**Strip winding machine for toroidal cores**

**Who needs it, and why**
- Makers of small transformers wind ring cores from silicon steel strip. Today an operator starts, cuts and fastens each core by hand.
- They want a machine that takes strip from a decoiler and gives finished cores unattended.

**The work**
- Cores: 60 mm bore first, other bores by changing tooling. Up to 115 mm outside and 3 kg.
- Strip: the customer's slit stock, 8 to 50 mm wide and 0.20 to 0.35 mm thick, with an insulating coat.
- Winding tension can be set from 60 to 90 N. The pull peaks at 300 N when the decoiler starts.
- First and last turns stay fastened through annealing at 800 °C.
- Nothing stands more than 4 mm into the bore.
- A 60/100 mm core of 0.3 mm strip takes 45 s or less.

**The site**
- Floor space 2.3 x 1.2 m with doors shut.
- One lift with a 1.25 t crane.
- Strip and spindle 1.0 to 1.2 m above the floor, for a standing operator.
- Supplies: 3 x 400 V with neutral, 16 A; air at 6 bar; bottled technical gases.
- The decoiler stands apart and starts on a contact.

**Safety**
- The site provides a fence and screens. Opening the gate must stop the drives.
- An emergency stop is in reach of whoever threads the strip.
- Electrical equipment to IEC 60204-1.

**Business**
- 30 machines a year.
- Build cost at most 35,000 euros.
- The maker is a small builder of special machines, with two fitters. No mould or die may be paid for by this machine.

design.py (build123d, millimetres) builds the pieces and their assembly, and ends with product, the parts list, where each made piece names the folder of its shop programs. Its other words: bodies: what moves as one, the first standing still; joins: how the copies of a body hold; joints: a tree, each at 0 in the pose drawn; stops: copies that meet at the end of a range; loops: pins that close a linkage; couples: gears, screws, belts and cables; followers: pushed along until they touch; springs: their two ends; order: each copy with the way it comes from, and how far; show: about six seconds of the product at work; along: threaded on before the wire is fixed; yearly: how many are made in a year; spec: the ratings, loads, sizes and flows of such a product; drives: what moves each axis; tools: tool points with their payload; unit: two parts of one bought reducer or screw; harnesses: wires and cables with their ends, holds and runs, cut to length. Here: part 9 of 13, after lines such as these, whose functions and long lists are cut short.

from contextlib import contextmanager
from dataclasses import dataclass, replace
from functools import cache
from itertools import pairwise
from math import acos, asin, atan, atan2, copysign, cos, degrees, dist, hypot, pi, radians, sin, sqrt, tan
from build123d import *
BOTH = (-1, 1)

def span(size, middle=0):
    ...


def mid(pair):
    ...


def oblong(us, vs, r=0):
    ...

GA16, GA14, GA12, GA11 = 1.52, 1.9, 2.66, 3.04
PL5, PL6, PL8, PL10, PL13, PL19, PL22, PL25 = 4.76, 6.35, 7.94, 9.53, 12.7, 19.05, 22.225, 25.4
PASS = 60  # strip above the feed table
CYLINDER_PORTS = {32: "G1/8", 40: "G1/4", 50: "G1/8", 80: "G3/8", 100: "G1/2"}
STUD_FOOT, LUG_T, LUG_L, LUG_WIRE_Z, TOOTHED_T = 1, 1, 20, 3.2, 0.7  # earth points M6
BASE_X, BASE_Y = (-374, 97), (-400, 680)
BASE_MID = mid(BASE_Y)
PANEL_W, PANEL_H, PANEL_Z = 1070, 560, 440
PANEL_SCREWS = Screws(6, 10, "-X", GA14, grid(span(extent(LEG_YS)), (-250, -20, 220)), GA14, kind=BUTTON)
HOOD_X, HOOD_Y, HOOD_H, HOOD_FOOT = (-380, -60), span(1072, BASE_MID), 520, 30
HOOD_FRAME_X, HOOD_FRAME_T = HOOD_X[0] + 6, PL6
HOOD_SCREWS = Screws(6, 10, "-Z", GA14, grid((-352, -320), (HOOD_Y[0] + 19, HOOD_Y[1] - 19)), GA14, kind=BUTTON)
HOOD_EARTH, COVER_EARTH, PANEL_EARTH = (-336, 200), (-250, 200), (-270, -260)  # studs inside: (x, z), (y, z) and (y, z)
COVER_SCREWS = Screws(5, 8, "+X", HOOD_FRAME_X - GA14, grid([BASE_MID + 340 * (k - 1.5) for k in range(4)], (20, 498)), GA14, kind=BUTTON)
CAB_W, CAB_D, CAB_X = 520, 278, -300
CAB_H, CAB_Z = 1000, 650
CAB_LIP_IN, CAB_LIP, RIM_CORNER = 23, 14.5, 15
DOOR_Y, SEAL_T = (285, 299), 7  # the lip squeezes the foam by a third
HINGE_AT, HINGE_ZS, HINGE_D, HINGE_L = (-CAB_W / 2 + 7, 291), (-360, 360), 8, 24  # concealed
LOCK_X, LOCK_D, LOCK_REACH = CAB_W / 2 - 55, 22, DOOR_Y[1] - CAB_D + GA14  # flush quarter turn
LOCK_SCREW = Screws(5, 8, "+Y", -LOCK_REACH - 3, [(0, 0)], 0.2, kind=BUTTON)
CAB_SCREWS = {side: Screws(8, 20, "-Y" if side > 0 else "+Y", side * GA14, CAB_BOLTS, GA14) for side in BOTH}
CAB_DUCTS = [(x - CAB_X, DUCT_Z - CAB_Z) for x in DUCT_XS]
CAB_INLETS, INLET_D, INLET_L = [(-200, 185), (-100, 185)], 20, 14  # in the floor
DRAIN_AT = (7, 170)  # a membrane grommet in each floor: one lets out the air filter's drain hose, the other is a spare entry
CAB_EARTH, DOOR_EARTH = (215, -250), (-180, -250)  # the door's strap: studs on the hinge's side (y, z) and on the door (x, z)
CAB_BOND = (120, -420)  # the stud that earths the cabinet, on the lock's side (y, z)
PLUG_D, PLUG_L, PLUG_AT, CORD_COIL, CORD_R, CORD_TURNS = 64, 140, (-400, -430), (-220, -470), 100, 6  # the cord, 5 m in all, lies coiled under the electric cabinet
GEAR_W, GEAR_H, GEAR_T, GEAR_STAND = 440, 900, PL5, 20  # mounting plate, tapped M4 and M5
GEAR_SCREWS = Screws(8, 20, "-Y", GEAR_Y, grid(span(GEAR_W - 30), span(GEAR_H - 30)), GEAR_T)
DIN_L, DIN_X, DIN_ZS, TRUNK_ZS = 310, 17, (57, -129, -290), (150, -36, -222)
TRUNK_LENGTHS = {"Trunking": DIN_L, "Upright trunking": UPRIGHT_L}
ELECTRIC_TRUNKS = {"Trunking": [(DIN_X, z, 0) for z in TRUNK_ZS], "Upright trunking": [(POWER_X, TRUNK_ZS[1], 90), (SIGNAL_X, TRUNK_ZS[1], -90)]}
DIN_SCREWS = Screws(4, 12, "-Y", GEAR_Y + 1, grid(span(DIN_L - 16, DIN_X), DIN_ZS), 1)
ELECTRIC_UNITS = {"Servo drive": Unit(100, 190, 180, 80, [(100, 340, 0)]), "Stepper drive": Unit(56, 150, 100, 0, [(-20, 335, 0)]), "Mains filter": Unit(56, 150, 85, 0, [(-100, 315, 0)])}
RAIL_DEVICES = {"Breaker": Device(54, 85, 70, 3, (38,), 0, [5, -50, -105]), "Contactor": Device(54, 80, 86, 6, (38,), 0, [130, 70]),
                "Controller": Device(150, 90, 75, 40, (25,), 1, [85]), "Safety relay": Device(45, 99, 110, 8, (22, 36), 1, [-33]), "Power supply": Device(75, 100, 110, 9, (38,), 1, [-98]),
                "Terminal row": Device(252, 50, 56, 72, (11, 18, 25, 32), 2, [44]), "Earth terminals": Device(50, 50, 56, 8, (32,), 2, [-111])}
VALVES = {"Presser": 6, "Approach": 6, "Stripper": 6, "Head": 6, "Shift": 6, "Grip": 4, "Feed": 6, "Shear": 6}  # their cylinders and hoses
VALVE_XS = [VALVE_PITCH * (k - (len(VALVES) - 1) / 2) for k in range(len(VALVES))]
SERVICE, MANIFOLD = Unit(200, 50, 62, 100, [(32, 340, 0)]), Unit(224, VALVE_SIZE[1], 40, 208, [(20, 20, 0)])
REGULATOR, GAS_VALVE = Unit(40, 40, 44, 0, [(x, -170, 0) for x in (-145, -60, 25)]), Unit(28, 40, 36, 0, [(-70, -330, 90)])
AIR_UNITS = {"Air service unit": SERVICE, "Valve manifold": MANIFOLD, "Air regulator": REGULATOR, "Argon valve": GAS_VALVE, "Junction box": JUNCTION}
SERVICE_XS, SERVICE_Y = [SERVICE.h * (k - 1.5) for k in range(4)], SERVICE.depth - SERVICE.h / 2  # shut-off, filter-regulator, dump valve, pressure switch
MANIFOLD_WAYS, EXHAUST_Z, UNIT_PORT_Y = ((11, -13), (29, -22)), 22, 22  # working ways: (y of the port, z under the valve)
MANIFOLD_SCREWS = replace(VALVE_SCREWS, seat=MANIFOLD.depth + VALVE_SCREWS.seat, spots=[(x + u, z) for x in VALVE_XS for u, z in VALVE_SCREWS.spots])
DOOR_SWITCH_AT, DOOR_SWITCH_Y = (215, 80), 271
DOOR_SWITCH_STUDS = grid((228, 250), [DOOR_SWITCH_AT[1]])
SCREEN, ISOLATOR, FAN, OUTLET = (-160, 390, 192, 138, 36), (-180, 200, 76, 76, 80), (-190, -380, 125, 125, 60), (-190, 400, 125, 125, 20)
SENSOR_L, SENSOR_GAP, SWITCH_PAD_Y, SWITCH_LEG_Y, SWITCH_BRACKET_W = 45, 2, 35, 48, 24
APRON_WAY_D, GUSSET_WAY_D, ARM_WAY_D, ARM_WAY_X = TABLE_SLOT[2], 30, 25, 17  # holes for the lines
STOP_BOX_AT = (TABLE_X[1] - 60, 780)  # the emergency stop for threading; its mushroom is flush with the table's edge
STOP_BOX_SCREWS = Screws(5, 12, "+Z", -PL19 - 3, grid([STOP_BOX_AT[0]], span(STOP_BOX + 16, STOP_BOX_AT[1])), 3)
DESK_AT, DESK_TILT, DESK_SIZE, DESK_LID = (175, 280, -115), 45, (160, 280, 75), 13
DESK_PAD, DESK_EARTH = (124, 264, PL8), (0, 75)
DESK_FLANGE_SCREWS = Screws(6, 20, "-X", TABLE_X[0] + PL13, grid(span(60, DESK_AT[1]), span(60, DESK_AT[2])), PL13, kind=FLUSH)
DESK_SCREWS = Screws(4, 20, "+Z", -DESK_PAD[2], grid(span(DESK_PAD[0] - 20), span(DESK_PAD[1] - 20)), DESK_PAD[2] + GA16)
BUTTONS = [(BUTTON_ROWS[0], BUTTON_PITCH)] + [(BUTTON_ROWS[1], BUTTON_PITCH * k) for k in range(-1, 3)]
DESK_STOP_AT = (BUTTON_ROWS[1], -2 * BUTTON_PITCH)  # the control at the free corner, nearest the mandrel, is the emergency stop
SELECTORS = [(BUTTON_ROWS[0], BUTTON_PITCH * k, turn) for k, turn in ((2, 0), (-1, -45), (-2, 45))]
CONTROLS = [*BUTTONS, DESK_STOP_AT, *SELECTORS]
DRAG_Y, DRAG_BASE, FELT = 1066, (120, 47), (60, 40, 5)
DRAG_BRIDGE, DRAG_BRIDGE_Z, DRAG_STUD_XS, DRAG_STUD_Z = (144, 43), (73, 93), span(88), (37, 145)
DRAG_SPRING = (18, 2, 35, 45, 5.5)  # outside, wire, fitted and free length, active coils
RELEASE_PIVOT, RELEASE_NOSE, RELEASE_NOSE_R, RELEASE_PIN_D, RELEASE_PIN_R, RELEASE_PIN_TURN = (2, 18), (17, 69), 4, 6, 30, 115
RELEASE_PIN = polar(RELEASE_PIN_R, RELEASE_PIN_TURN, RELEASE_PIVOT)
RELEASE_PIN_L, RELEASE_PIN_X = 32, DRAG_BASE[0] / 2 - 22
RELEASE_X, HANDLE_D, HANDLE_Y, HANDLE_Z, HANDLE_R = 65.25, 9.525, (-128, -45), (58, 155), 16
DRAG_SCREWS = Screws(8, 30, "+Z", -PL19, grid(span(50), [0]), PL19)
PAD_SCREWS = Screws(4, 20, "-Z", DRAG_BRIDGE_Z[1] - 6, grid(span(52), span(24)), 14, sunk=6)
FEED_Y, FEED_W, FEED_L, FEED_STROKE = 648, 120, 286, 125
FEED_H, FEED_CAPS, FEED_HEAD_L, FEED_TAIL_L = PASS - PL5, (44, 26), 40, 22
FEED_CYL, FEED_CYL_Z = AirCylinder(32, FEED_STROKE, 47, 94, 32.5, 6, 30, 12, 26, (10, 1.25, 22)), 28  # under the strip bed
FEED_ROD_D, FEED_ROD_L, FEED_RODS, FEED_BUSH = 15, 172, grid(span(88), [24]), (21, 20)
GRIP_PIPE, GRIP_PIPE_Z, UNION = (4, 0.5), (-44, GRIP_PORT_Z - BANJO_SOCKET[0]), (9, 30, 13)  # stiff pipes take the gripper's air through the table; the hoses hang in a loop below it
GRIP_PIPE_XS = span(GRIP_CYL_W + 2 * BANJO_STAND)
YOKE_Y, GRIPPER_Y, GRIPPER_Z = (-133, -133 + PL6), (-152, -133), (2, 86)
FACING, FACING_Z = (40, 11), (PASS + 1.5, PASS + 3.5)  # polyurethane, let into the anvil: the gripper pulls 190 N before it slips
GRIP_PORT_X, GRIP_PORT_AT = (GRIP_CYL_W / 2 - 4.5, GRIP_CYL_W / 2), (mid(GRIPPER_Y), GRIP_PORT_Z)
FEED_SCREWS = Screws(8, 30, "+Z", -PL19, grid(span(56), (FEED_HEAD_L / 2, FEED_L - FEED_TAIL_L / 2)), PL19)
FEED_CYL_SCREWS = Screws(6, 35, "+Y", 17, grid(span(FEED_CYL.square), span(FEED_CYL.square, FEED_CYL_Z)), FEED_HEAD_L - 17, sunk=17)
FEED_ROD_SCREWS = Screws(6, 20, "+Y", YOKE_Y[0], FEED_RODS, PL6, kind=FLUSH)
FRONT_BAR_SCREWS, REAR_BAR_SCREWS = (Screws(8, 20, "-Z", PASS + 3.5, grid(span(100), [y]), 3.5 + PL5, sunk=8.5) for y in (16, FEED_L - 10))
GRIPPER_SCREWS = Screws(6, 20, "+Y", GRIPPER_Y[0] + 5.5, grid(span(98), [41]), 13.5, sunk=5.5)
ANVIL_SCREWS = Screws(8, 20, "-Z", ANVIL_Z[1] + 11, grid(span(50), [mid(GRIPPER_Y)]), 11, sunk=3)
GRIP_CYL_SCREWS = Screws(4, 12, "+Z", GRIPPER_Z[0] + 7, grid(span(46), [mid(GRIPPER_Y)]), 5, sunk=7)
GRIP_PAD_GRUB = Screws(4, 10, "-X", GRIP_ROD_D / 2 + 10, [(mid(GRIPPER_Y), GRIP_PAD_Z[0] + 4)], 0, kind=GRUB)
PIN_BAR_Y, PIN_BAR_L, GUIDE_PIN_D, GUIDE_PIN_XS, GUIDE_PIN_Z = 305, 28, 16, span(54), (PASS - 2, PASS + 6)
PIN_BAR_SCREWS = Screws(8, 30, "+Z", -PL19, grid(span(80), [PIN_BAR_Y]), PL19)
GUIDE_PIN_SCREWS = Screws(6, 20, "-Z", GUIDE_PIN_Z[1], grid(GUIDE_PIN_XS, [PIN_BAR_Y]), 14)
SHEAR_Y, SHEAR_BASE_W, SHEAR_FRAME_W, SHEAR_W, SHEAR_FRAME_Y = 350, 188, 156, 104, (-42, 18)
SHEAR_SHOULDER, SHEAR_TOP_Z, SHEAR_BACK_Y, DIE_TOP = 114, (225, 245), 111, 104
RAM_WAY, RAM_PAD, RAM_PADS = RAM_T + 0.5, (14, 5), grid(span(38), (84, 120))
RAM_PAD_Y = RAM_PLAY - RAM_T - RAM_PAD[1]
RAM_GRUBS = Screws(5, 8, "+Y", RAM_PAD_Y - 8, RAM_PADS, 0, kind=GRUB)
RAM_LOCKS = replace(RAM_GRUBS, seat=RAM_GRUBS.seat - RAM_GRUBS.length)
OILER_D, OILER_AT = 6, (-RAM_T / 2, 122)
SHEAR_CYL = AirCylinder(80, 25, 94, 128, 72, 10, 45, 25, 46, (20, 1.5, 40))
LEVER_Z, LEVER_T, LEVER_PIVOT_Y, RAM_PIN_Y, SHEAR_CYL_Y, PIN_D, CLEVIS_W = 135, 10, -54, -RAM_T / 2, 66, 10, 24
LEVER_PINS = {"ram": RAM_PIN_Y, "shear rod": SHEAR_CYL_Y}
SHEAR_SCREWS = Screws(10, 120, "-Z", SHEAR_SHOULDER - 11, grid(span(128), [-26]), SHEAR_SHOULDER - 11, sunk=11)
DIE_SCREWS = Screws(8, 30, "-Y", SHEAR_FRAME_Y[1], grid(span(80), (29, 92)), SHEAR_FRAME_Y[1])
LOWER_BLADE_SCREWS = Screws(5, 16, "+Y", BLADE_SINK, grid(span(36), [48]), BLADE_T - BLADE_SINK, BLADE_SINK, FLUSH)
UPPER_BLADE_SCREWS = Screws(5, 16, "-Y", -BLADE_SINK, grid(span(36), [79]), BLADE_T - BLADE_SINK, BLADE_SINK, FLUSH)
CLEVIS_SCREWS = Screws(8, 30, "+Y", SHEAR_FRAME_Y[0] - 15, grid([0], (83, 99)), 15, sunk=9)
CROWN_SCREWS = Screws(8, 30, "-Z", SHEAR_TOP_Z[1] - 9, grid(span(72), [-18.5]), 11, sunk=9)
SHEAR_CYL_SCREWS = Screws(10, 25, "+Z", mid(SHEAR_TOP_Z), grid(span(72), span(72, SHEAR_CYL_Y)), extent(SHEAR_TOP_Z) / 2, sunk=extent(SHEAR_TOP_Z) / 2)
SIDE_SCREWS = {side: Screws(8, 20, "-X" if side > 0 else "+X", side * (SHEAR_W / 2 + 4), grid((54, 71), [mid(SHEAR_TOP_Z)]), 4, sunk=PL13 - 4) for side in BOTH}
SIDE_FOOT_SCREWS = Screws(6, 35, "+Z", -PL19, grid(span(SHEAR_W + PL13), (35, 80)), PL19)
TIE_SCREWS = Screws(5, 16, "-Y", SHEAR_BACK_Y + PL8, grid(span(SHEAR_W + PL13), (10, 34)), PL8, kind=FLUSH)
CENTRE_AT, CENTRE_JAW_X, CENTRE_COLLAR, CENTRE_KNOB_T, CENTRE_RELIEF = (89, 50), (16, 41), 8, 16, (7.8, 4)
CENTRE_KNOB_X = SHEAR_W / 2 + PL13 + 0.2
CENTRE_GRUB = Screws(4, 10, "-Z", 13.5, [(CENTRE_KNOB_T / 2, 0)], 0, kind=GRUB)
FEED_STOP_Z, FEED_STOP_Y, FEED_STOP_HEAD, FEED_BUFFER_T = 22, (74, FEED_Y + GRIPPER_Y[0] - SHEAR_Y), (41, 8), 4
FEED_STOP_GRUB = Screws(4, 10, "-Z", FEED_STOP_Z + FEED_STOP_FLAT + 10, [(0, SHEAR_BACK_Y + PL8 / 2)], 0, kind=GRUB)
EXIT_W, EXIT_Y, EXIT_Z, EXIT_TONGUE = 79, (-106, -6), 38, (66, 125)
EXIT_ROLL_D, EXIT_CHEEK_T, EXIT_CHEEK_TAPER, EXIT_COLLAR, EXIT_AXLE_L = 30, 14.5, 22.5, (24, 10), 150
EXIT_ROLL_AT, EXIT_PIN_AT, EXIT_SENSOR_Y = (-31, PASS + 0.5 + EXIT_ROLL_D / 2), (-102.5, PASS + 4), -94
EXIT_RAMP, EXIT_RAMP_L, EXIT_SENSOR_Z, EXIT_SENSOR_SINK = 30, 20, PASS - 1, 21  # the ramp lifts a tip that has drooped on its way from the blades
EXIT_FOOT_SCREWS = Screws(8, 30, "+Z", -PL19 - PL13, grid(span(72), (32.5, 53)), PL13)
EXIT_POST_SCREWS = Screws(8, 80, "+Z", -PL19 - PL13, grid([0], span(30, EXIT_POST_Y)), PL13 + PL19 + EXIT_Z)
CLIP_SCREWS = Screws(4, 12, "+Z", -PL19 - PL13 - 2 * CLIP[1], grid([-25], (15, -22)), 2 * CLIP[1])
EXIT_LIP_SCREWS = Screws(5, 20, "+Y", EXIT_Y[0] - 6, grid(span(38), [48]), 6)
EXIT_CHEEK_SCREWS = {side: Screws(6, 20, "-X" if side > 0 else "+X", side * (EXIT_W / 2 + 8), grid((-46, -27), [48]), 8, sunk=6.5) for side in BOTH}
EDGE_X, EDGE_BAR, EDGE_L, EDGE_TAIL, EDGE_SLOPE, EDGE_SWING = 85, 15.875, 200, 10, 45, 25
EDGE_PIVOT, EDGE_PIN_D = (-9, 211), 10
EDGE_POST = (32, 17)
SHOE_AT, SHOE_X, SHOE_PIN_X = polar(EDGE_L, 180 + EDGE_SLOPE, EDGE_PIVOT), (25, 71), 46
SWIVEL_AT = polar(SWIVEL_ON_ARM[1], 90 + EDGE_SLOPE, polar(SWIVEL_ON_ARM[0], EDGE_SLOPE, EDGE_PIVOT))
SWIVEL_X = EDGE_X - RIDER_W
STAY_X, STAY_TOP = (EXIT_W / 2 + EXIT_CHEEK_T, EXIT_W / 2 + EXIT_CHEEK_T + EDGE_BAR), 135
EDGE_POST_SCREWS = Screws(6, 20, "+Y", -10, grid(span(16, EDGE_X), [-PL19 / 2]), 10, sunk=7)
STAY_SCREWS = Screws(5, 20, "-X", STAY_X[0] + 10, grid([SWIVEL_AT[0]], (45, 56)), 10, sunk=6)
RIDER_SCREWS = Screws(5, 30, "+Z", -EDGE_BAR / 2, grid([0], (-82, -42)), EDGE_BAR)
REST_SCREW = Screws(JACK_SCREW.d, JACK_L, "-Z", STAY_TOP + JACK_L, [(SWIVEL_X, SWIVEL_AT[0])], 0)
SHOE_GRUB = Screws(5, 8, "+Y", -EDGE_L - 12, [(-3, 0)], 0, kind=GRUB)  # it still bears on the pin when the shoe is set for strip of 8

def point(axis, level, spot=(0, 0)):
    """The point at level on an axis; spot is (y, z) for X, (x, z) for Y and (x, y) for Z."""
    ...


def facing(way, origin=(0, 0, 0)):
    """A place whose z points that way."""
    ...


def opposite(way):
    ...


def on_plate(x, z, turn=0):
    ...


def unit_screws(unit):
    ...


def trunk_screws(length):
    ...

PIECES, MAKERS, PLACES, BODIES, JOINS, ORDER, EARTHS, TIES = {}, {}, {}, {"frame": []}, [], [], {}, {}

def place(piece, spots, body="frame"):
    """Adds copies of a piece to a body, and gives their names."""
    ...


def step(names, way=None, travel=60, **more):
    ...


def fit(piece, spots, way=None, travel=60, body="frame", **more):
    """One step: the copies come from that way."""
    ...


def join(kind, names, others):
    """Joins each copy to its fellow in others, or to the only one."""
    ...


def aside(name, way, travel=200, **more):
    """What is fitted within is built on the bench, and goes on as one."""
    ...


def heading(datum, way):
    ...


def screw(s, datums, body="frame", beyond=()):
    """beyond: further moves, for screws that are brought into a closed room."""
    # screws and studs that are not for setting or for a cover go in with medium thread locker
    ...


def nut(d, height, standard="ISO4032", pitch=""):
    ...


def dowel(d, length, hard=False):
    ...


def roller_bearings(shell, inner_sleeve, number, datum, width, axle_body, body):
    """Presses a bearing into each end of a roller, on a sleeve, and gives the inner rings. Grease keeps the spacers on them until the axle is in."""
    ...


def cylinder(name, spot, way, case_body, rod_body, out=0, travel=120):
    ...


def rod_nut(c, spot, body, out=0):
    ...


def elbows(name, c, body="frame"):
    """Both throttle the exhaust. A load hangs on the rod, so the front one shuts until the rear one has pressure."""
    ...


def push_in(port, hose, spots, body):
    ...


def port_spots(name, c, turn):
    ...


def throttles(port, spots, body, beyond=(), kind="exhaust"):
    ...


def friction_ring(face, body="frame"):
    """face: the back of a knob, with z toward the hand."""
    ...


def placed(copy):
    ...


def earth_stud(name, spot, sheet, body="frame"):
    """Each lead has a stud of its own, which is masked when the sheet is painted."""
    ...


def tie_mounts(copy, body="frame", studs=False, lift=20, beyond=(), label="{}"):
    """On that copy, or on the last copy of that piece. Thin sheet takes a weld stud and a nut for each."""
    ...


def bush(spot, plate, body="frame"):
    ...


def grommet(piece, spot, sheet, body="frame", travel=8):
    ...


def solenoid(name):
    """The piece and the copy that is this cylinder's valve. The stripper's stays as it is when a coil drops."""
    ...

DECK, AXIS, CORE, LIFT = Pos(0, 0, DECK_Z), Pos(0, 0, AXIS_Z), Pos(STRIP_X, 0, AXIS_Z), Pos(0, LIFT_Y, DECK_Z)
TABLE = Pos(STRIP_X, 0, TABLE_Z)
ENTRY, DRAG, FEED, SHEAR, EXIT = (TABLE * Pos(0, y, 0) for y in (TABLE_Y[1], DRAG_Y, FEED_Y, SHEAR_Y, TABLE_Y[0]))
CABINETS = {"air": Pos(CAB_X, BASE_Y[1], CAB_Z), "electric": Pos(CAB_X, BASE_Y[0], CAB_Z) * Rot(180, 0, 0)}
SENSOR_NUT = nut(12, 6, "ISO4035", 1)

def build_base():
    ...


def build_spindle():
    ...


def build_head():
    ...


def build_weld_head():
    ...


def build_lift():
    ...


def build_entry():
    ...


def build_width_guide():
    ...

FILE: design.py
def build_drag_pad():
    base = fit("Drag base", DRAG, "+Z", body="table")
    screw(DRAG_SCREWS, DRAG, "table")
    join("glue", fit("Drag felt", DRAG * Pos(0, 0, PASS - FELT[2]), "+Z", 30, "table"), base)
    fit("Drag stud", [DRAG * Pos(x, 0, 0) for x in DRAG_STUD_XS], "+Z", 40, "table")
    with aside("release handle", "+Z", 40):
        handle = fit("Release handle", DRAG, body="release")
        join("weld", fit("Release lever", [DRAG * Pos(x, 0, 0) for x in span(2 * RELEASE_X)], "-Z", 20, "release"), handle)
    for side, way in ((-1, "-X"), (1, "+X")):
        for spot in (RELEASE_PIVOT, RELEASE_PIN):
            join("press", fit(dowel(RELEASE_PIN_D, RELEASE_PIN_L, hard=True), DRAG * facing(way, (side * RELEASE_PIN_X, *spot)), way, 40, "table"), base)
    with aside("drag bridge", "+Z", 80):
        fit("Drag bridge", DRAG, body="drag pad")
        shoe = fit("Drag shoe", DRAG, "-Z", 20, "drag pad")
        screw(PAD_SCREWS, DRAG, "drag pad")
        join("glue", fit("Drag felt", DRAG * Pos(0, 0, PASS), "-Z", 20, "drag pad"), shoe)
    fit("Drag spring", [DRAG * Pos(x, 0, DRAG_BRIDGE_Z[1]) for x in DRAG_STUD_XS], "+Z", 60, "table")
    fit("Drag nut", [DRAG * Pos(x, 0, DRAG_BRIDGE_Z[1] + DRAG_SPRING[2]) for x in DRAG_STUD_XS], "+Z", 30, "table")


def build_feeder():
    fit("Pin bar", FEED, "+Z", body="table")
    screw(PIN_BAR_SCREWS, FEED, "table")
    for x, way in zip(GUIDE_PIN_XS, ("-X", "+X")):
        fit("Square nut", FEED * Pos(x, PIN_BAR_Y, PASS - 13), way, 45, "table")
    fit("Guide pin", [FEED * Pos(x, PIN_BAR_Y, GUIDE_PIN_Z[0]) for x in GUIDE_PIN_XS], "+Z", 20, "table")
    screw(GUIDE_PIN_SCREWS, FEED, "table")
    with aside("feed unit", "+Z", 60):
        head, spot = fit("Feed head", FEED, body="table"), FEED * facing("-Y", (0, FEED_HEAD_L, FEED_CYL_Z)) * Rot(0, 0, -90)
        for y, way in ((0, "-Y"), (FEED_HEAD_L, "+Y")):
            join("press", fit("Feed bush", [FEED * facing(opposite(way), point("Y", y, rod)) for rod in FEED_RODS], way, 25, "table"), head)
        cylinder("Feed", spot, "+Y", "table", "gripper", out=FEED_STROKE, travel=180)
        screw(FEED_CYL_SCREWS, FEED, "table")
        throttles(CYLINDER_PORTS[FEED_CYL.bore], port_spots("Feed", FEED_CYL, 0), "table")
        rod_nut(FEED_CYL, spot, "gripper", out=FEED_HEAD_L - YOKE_Y[1] - FEED_CYL.neck - FEED_CYL.end[0] / 2)
        with aside("feed yoke", "-Y", 180):  # the piston rod is turned into it by its flats
            yoke = fit("Feed yoke", FEED, body="gripper")
            join("weld", fit("Feed tray", FEED, "+Z", 20, "gripper"), yoke)
            fit("Feed rod", [FEED * Pos(x, 0, z) for x, z in FEED_RODS], "+Y", 20, "gripper")
            screw(FEED_ROD_SCREWS, FEED, "gripper")
    fit("Feed tail", FEED, "+Z", 60, "table")
    screw(FEED_SCREWS, FEED, "table")
    for piece in ("Strip bed", "Front keeper bar", "Rear keeper bar"):
        fit(piece, FEED, "+Z", 30, "table")
    screw(FRONT_BAR_SCREWS, FEED, "table")
    screw(REAR_BAR_SCREWS, FEED, "table")
    with aside("gripper", "+Z", 110):
        fit("Gripper frame", FEED, body="gripper")
        with aside("anvil", "-Y", 30):
            anvil = fit("Gripper anvil", FEED, body="gripper")
            join("glue", fit("Grip facing", FEED * Pos(0, mid(GRIPPER_Y), FACING_Z[0]), "-Z", 10, "gripper"), anvil)
        screw(ANVIL_SCREWS, FEED, "gripper")
        with aside("grip cylinder", "-Y", 30):
            step(place("Grip cylinder", FEED, "gripper") + place("Grip piston", FEED, "grip pad"))
            for side, way in zip(BOTH, ("-X", "+X")):
                fit("Banjo", FEED * facing(way, (side * GRIP_PORT_X[1], *GRIP_PORT_AT)) * Rot(0, 0, -90 * side), way, 10, "gripper")
            fit("Gripper pad", FEED, "+Z", 20, "grip pad")
            screw(GRIP_PAD_GRUB, FEED, "grip pad")
        screw(GRIP_CYL_SCREWS, FEED, "gripper")
    screw(GRIPPER_SCREWS, FEED, "gripper")
    pipes = join("press", fit("Grip pipe", [FEED * Pos(x, mid(GRIPPER_Y), 0) for x in GRIP_PIPE_XS], "-Z", 55, "gripper"), ["Banjo-1", "Banjo-2"])
    join("press", fit("Union", [spot * Pos(0, 0, GRIP_PIPE_Z[0]) for spot in PLACES["Grip pipe"]], "-Z", 20, "gripper"), pipes)

def build_shear():
    pivot, centre = SHEAR * Pos(0, LEVER_PIVOT_Y, LEVER_Z), SHEAR * Pos(0, *CENTRE_AT)
    fit("Shear base", SHEAR, "+Z", body="table")
    with aside("shear", "+Z", 120):
        frame = fit("Shear frame", SHEAR, body="table")
        for side, way in zip(BOTH, ("-X", "+X")):
            join("press", fit("Ball oiler", SHEAR * facing(way, (side * SHEAR_W / 2, *OILER_AT)), way, 10, "table"), frame)
        fit("Lever clevis", SHEAR, "-Y", 20, "table")
        screw(CLEVIS_SCREWS, SHEAR, "table")
        fit("Ram pad", [SHEAR * Pos(x, RAM_PAD_Y, z) for x, z in RAM_PADS], "+Y", 60, "table")
        with aside("ram", "+Y", 100):
            ram = fit("Shear ram", SHEAR, body="ram")
            fit("Upper blade", SHEAR, "+Y", 20, "ram")
            screw(UPPER_BLADE_SCREWS, SHEAR, "ram")
            with aside("lever", "+Z", 50):
                fit("Shear lever", pivot, body="shear lever")
                for name, y in LEVER_PINS.items():
                    fit("Slide block", SHEAR * Pos(0, y, LEVER_Z), "+X", 15, f"{name} block")
            join("press", fit(dowel(PIN_D, 50, hard=True), SHEAR * facing("+X", (-25, RAM_PIN_Y, LEVER_Z)), "+X", 60, "ram"), ram)
        fit("Lever pin", pivot, "+X", 40, "table")
        fit(nut(8, 6.8), pivot * facing("-X", (-CLEVIS_W / 2, 0, 0)), "-X", 15, "table")
        with aside("die", "+Y", 30):
            fit("Die plate", SHEAR, body="table")
            fit("Lower blade", SHEAR, "-Y", 20, "table")
            screw(LOWER_BLADE_SCREWS, SHEAR, "table")
        screw(DIE_SCREWS, SHEAR, "table")
        for screws in (RAM_GRUBS, RAM_LOCKS):
            screw(screws, SHEAR, "table", beyond=[(0, -40, 0)])
        with aside("shear cylinder", "+Z", 60):
            spot = SHEAR * facing("-Z", (0, SHEAR_CYL_Y, SHEAR_TOP_Z[1])) * Rot(0, 0, -90)
            fit("Shear crown", SHEAR, body="table")
            cylinder("Shear", spot, "+Z", "table", "shear rod")
            screw(SHEAR_CYL_SCREWS, SHEAR, "table")
            elbows("Shear", SHEAR_CYL, "table")
            rod_nut(SHEAR_CYL, spot, "shear rod")
            fork = fit("Rod fork", SHEAR * Pos(0, SHEAR_CYL_Y, 0), "-Z", 40, "shear rod")
        screw(CROWN_SCREWS, SHEAR, "table")
        join("press", fit(dowel(PIN_D, 32, hard=True), SHEAR * facing("+X", (-16, SHEAR_CYL_Y, LEVER_Z)), "+X", 40, "shear rod"), fork)
        with aside("rear shear side", "-X", 40):
            fit("Rear shear side", SHEAR, body="table")
            tie_mounts("Rear shear side", "table")
        screw(SIDE_SCREWS[-1], SHEAR, "table")
        with aside("centre jaws", "+X", 40):
            fit("Centre screw", centre, body="centre knobs")
            fit("Front centre jaw", SHEAR, "+X", 70, "front centre jaw")
            fit("Rear centre jaw", SHEAR, "-X", 70, "rear centre jaw")
        fit("Front shear side", SHEAR, "+X", 40, "table")
        screw(SIDE_SCREWS[1], SHEAR, "table")
        fit("Shear tie", SHEAR, "-Z", 50, "table")
        screw(TIE_SCREWS, SHEAR, "table")
        stop = fit("Feed stop", SHEAR * Pos(0, 0, FEED_STOP_Z), "+Y", 60, "table")
        screw(FEED_STOP_GRUB, SHEAR, "table", beyond=[(0, 0, 35), (0, 60, 0)])
        join("glue", fit("Feed buffer", SHEAR * Pos(0, FEED_STOP_Y[1], FEED_STOP_Z), "+Y", 10, "table"), stop)
        for turn in (0, 180):
            seat = centre * Rot(0, 0, turn) * Pos(CENTRE_KNOB_X, 0, 0)
            friction_ring(seat * facing("+X"), "table")
            fit("Centre knob", seat, heading(seat, "+X"), 20, "centre knobs")
            screw(CENTRE_GRUB, seat, "centre knobs")
    screw(SHEAR_SCREWS, SHEAR, "table")
    screw(SIDE_FOOT_SCREWS, SHEAR, "table")


def build_exit():
    roll, arm = EXIT * Pos(0, *EXIT_ROLL_AT), EXIT * Pos(EDGE_X, *EDGE_PIVOT) * Rot(EDGE_SLOPE, 0, 0)
    with aside("exit guide", "+X", 200):
        fit("Exit guide", EXIT, body="table")
        fit("Proximity switch", EXIT * Pos(0, EXIT_SENSOR_Y, EXIT_SENSOR_Z), "-Z", 30, "table")
        fit(SENSOR_NUT, EXIT * facing("-Z", (0, EXIT_SENSOR_Y, EXIT_Z)), "-Z", 30, "table")
        fit("Exit post", EXIT, "-Z", 20, "table")
        foot = fit("Exit foot", EXIT, "-Z", 20, "table")
        screw(EXIT_POST_SCREWS, EXIT, "table")
        bush(EXIT * facing("-Z", (0, EXIT_SENSOR_Y, -PL19 - PL13)), foot, "table")
        fit("Cable clip", [EXIT * Pos(*spot, -PL19 - PL13) for spot in CLIP_SCREWS.spots], "-Z", 10, "table")
        screw(CLIP_SCREWS, EXIT, "table")
        fit("Exit lip", EXIT, "-Y", 20, "table")
        screw(EXIT_LIP_SCREWS, EXIT, "table")
        join("press", fit(dowel(4, 85), EXIT * facing("+X", (-42.5, *EXIT_PIN_AT)), "+X", 90, "table"), ["Exit guide-1"])
        for side, way, name in ((-1, "-X", "Rear"), (1, "+X", "Front")):
            fit(f"{name} exit cheek", EXIT, way, 20, "table")
            screw(EXIT_CHEEK_SCREWS[side], EXIT, "table")
        with aside("exit roller", "+Z", 40):
            rings = roller_bearings(fit("Exit roller", roll, body="exit roller"), "Exit sleeve", "6800", roll, EXIT_W - 1, "table", "exit roller")
        join("press", rings, fit("Exit axle", roll, "+X", 140, "table"))
        for side, way in ((-1, "-X"), (1, "+X")):
            fit("Exit collar", roll * Pos(side * (STAY_X[0] + EXIT_COLLAR[1] / 2), 0, 0), way, 30, "table")
            fit(nut(10, 8.4), roll * facing(way, (side * (STAY_X[0] + EXIT_COLLAR[1]), 0, 0)), way, 20, "table")
        fit("Rest post", EXIT, "+X", 30, "table")
        screw(STAY_SCREWS, EXIT, "table")
    screw(EXIT_FOOT_SCREWS, EXIT, "table")
    fit("Edge post", EXIT, "+X", 50, "table")
    screw(EDGE_POST_SCREWS, EXIT, "table")
    with aside("edge arm", "+Z", 40):
        bar = fit("Edge arm", arm, body="edge arm")
        rider = fit("Edge rider", arm, heading(arm, "+Z"), 20, "edge arm")
        screw(RIDER_SCREWS, arm, "edge arm")
        swivel = EXIT * Pos(SWIVEL_X, *SWIVEL_AT)
        join("press", fit("Rest swivel", swivel, "-X", 30, "edge arm"), rider)
        fit(nut(6, 5.2), swivel * Pos(0, 0, EDGE_BAR / 2), "+Z", 30, "edge arm")
        fit("Rest screw", EXIT * Pos(*REST_SCREW.spots[0], REST_SCREW.seat), "+Z", 62, "edge arm")
        with aside("edge shoe", "-X", 40):
            shoe = fit("Edge shoe", EXIT * Pos(0, *SHOE_AT), body="edge arm")
            join("press", fit(dowel(8, 60), EXIT * facing("+X", (SHOE_PIN_X, *SHOE_AT)), "+X", 30, "edge arm"), shoe)
        screw(SHOE_GRUB, arm, "edge arm")
    join("press", fit(dowel(EDGE_PIN_D, EDGE_POST[0], hard=True), EXIT * facing("+X", (EDGE_X - 16, *EDGE_PIVOT)), "+X", 40, "edge arm"), bar)


def build_controls():
    desk = TABLE * Pos(DESK_AT) * Rot(0, DESK_TILT, 0) * Pos(0, 0, DESK_PAD[2])
    out = heading(desk, "+Z")
    station = TABLE * Pos(*STOP_BOX_AT, -PL19)
    step(place("Emergency stop", station, "table") + place("Stop button", station, "table stop"), "-Z", 30)
    screw(STOP_BOX_SCREWS, TABLE, "table")
    with aside("control arm", "+X", 60):
        flange = fit("Desk flange", TABLE, body="table")
        arm = join("weld", fit("Desk arm", TABLE * Pos(DESK_AT), "+X", body="table"), flange)
        pad = join("weld", fit("Desk pad", desk, out, body="table"), arm)
        box = join("weld", fit("Control box", desk, out, body="table"), pad)
        earth_stud("desk", desk * Pos(*DESK_EARTH, GA16) * Rot(0, 0, -90), box, "table")
        tie_mounts("Control box", "table", studs=True)
        grommet("Gusset grommet", desk * Pos(0, 0, -DESK_PAD[2]), pad, "table", 20)
        join("snap", fit("Arm grommet", TABLE * facing("-Z", (ARM_WAY_X, *DESK_AT[1:])), "+Z", 20, "table"), arm)
    screw(DESK_FLANGE_SCREWS, TABLE, "table", beyond=[(0, 0, -105), (450, 0, 0)])


def build_control_lid():
    desk = placed("Control box-1")
    out, face = heading(desk, "+Z"), desk * Pos(0, 0, DESK_SIZE[2])
    with aside("control lid", out, 90):
        lid = fit("Control lid", face * Rot(180, 0, 0), body="table")
        join("weld", fit("Lid post", [desk * Pos(spot) for spot in DESK_SCREWS.spots], heading(desk, "-Z"), 20, "table"), lid)
        fit("Push button", [face * Pos(spot) for spot in BUTTONS], out, 50, "table")
        step(place("Desk stop", face * Pos(DESK_STOP_AT), "table") + place("Desk mushroom", face * Pos(DESK_STOP_AT), "desk stop"), out, 50)
        fit("Selector", [face * Pos(x, y) * Rot(0, 0, turn) for x, y, turn in SELECTORS], out, 50, "table")
        fit("Ring nut", [face * facing("-Z", (*spot[:2], -GA16)) for spot in CONTROLS], heading(desk, "-Z"), 80, "table")
    screw(DESK_SCREWS, desk, "table")


def build_covers():
    with aside("hood", "+Z", 540):
        hood = fit("Hood", DECK)
        join("weld", fit("Hood frame", DECK, "-X", 20), hood)
        earth_stud("hood", DECK * facing("+Y", point("Y", HOOD_Y[0] + GA14, HOOD_EARTH)) * Rot(0, 0, 90), hood)
    screw(HOOD_SCREWS, DECK)
    with aside("hood cover", "-X", 30):
        earth_stud("hood cover", DECK * facing("+X", point("X", HOOD_FRAME_X, COVER_EARTH)) * Rot(0, 0, -90), fit("Hood cover", DECK))
    screw(COVER_SCREWS, DECK)
    for name, x, side, way in zip(("rear", "front"), BASE_X, BOTH, ("-X", "+X")):
        spot = Pos(x, BASE_MID, PANEL_Z) * Rot(0, 0, 90 - 90 * side)
        with aside(f"{name} panel", way, 40):
            earth_stud(f"{name} panel", DECK * facing(opposite(way), point("X", x, PANEL_EARTH)) * Rot(0, 0, 90 * side), fit("Base panel", spot))
        screw(PANEL_SCREWS, spot)


def build_gear(upright, units):
    """Units on a mounting plate."""
    for piece, unit in units.items():
        spots = [upright * on_plate(*spot) for spot in unit.places]
        fit(piece, spots, heading(upright, "+Y"), 30)
        screw(unit_screws(unit), spots)
    (build_air_gear if units is AIR_UNITS else build_rails)(upright)


def build_rails(upright):
    out = heading(upright, "+Y")
    rails = fit("DIN rail", [upright * on_plate(DIN_X, z) for z in DIN_ZS], out, 20)
    screw(DIN_SCREWS, upright)
    for piece, device in RAIL_DEVICES.items():
        join("snap", fit(piece, [upright * on_plate(x, DIN_ZS[device.rail]) for x in device.xs], out, 200), [rails[device.rail]])
    for piece, places in ELECTRIC_TRUNKS.items():
        spots = [upright * on_plate(*spot) for spot in places]
        fit(piece, spots, out, 200)
        screw(trunk_screws(TRUNK_LENGTHS[piece]), spots)


def close_trunking():
    """The upright covers pass under the main switch."""
    for piece, path in zip(ELECTRIC_TRUNKS, ([(0, -250, 0)], [(0, -25, 0), (0, 0, -30), (0, -250, 0)])):
        join("snap", fit(f"{piece} cover", PLACES[piece], path=path), [f"{piece}-{k + 1}" for k in range(len(PLACES[piece]))])


def build_air_gear(upright):
    (service,), (manifold,), regulators = (PLACES[piece] for piece in ("Air service unit", "Valve manifold", "Air regulator"))
    for y, _ in MANIFOLD_WAYS:
        for hose in sorted(set(VALVES.values())):
            push_in("G1/8", hose, [manifold * facing("-Z", (x, y, -MANIFOLD.h / 2)) for x, d in zip(VALVE_XS, VALVES.values()) if d == hose], "frame")
    for spots, unit in ((regulators, REGULATOR), (PLACES["Argon valve"], GAS_VALVE)):
        for way, z in zip(("-Z", "+Z"), span(unit.h)):
            push_in("G1/8", 6, [spot * facing(way, (0, UNIT_PORT_Y, z)) for spot in spots], "frame")
    fittings = [("Main elbow", service * facing("-X", (-SERVICE.w / 2, SERVICE_Y, 0)) * Rot(0, 0, 90)),
                ("Main elbow", service * facing("+X", (SERVICE.w / 2, SERVICE_Y, 0)) * Rot(0, 0, -90)),
                ("Main elbow", manifold * facing("+X", (MANIFOLD.w / 2, MANIFOLD.depth / 2, 0)) * Rot(0, 0, 90)),
                ("Silencer", service * facing("-Z", (SERVICE_XS[2], SERVICE_Y, -SERVICE.h / 2))),
                ("Silencer", manifold * facing("-X", (-MANIFOLD.w / 2, MANIFOLD.depth / 2, EXHAUST_Z))),
                ("Pressure gauge", service * facing("+Y", (SERVICE_XS[1], SERVICE.depth, 0))),
                *[("Pressure gauge", spot * facing("+Y", (0, REGULATOR.depth, 0))) for spot in regulators]]
    for piece, spot in fittings:
        fit(piece, spot, heading(spot, "+Z"), 7)
    for name, x in zip(VALVES, VALVE_XS):
        fit(solenoid(name)[0], manifold * Pos(x, MANIFOLD.depth, 0), "+Y", 40)
    screw(MANIFOLD_SCREWS, manifold)


def build_door_switch(datum, studs):
    out, inward = heading(datum, "+Y"), heading(datum, "-X")
    with aside("door switch", inward, 30):
        fit("Door switch bracket", datum)
        fit("Door switch", datum * facing("+Y", point("Y", DOOR_Y[1] - GA14 - SENSOR_GAP, DOOR_SWITCH_AT)), out, 50)
        for way, y in (("+Y", DOOR_SWITCH_Y), ("-Y", DOOR_SWITCH_Y - GA11)):
            fit(SENSOR_NUT, datum * facing(way, point("Y", y, DOOR_SWITCH_AT)), heading(datum, way), 30)
    way_in = [tuple(length * v for v in heading(datum, way)) for way, length in (("-X", 14), ("-Z", 40), ("-X", 50), ("+Y", 120))]
    fit(nut(6, 5.2), [placed(stud) * Pos(0, 0, STUD_FOOT + GA11) for stud in studs], path=way_in)


def build_cabinet(name, side, units, inlets):
    """The rim and the door are alike top and bottom, so the near cabinet takes them turned over."""
    datum, level = CABINETS[name], Pos(CABINETS[name].position)
    upright, out, hinges = level * Rot(0, 0, 90 - 90 * side), (0, side, 0), [datum * Pos(*HINGE_AT, z) for z in HINGE_ZS]
    ducts, front = [upright * facing("+Y", (side * x, 0, z)) for x, z in CAB_DUCTS], datum * facing("+Y", (0, CAB_D, 0))
    with aside(f"{name} cabinet", out, 60):
        shell = fit(f"{name.capitalize()} cabinet", level)
        join("weld", fit("Plate spacer", [upright * Pos(x, 0, z) for x, z in GEAR_SCREWS.spots], out, 300), shell)
        earth_stud(f"frame for {name} door", datum * facing("+X", point("X", GA14 - CAB_W / 2, CAB_EARTH)) * Rot(0, 0, 90), shell)
        earth_stud(f"{name} cabinet", level * facing("-X", (CAB_W / 2 - GA14, side * CAB_BOND[0], CAB_BOND[1])) * Rot(0, 0, -90), shell)
        if name == "electric":
            studs = join("weld", fit("Weld stud", [datum * facing("-X", point("X", CAB_W / 2 - GA14, spot)) for spot in DOOR_SWITCH_STUDS], "-X", 20), shell)
            tie_mounts("Electric cabinet", studs=True)
        ends = fit("Cabinet roof", upright * Pos(0, 0, (CAB_H - GA14) / 2), "+Z") + fit("Cabinet floor", upright * Pos(0, 0, (GA14 - CAB_H) / 2), "-Z")
        join("weld", ends, shell)
        rim = fit("Cabinet rim", front, out)
        join("weld", shell + ends, rim)
        corners = oblong(span(CAB_W - 2 * CAB_LIP_IN), span(CAB_H - 2 * CAB_LIP_IN))
        join("weld", fit("Rim corner", [front * Pos(corner) * Rot(0, 0, 180 + 90 * k) for k, corner in enumerate(corners)], out, 30), rim)
        join("weld", fit("Hinge leaf", hinges, out, 30), rim)
        for duct in ducts:
            grommet("Wall grommet", duct, shell, travel=300)
        grommet("Wall grommet", upright * Pos(*DRAIN_AT, -CAB_H / 2), ends[1:])
    screw(CAB_SCREWS[side], level)
    for piece, (x, y) in zip(inlets, CAB_INLETS):
        fit(piece, upright * Pos(x, y, -CAB_H / 2), "-Z", 20)
        fit(nut(INLET_D, 10, "ISO4035", 1.5), upright * Pos(x, y, GA14 - CAB_H / 2), path=[(0, 0, 50), (0, side * CAB_D, 0)])
    with aside(f"{name} gear", out, 300):
        plate = fit(f"{name.capitalize()} plate", upright)
        for duct in ducts:
            grommet("Plate grommet", duct * Pos(0, 0, GEAR_STAND), plate)
        tie_mounts(f"{name.capitalize()} plate")
        build_gear(upright, units)
    screw(GEAR_SCREWS, upright)
    if name == "electric":
        build_door_switch(datum, studs)
        for piece, wall, (y, z, *_) in (("Touch panel", 1, SCREEN), ("Main switch", 1, ISOLATOR), ("Filter fan", -1, FAN), ("Outlet filter", -1, OUTLET)):
            join("snap", fit(piece, level * Pos(wall * CAB_W / 2, y, z) * Rot(0, 0, 90 - 90 * wall), (wall, 0, 0), 90), shell)  # by their own clips and clamps


def build_door(name, side):
    datum, out, door, lock = CABINETS[name], (0, side, 0), f"{name} door", f"{name} lock"
    hinges, latch = [datum * Pos(*HINGE_AT, z) for z in HINGE_ZS], datum * Pos(LOCK_X, DOOR_Y[1], 0)
    with aside(door, out, 60):
        leaf = fit("Cabinet door", datum * facing("-Y", (0, DOOR_Y[1], 0)), body=door)
        forks = join("weld", fit("Hinge fork", hinges, (0, -side, 0), 30, door), leaf)
        earth_stud(door, datum * facing("-Y", point("Y", DOOR_Y[1] - GA14, DOOR_EARTH)) * Rot(0, 0, 90), leaf, door)
        join("glue", fit("Door seal", datum * facing("-Y", (0, DOOR_Y[1] - GA14, 0)), (0, -side, 0), 30, door), leaf)
        unlatched = latch * Rot(0, -90, 0)
        step(place("Lock body", latch, door) + place("Lock insert", unlatched, lock), out, 40)
        fit("Ring nut", latch * facing("-Y", (0, -GA14, 0)), (0, -side, 0), 40, door)
        fit("Lock cam", unlatched, (0, -side, 0), 20, lock)
        screw(LOCK_SCREW, latch, lock)
    join("press", fit(dowel(4, HINGE_L), [spot * Pos(0, 0, -HINGE_L / 2) for spot in hinges], body=door, path=[(0, 0, side * (HINGE_L + 1)), (-30, 0, 0)]), forks)


build_base()
build_spindle()
build_head()
build_weld_head()
build_lift()
build_feeder()
build_shear()
build_drag_pad()
build_width_guide()
build_entry()
build_exit()
build_controls()
build_cabinet("air", 1, AIR_UNITS, ("Air inlet", "Argon inlet"))
build_cabinet("electric", -1, ELECTRIC_UNITS, ("Mains gland", "Fence socket"))
ALL_OPEN, = fit("Mains plug", Pos(*PLUG_AT, PLUG_D / 2), "-X", 250)  # the harnesses are laid now, before any lid, cover or door
close_trunking()
build_control_lid()
build_covers()
build_door("air", 1)
build_door("electric", -1)
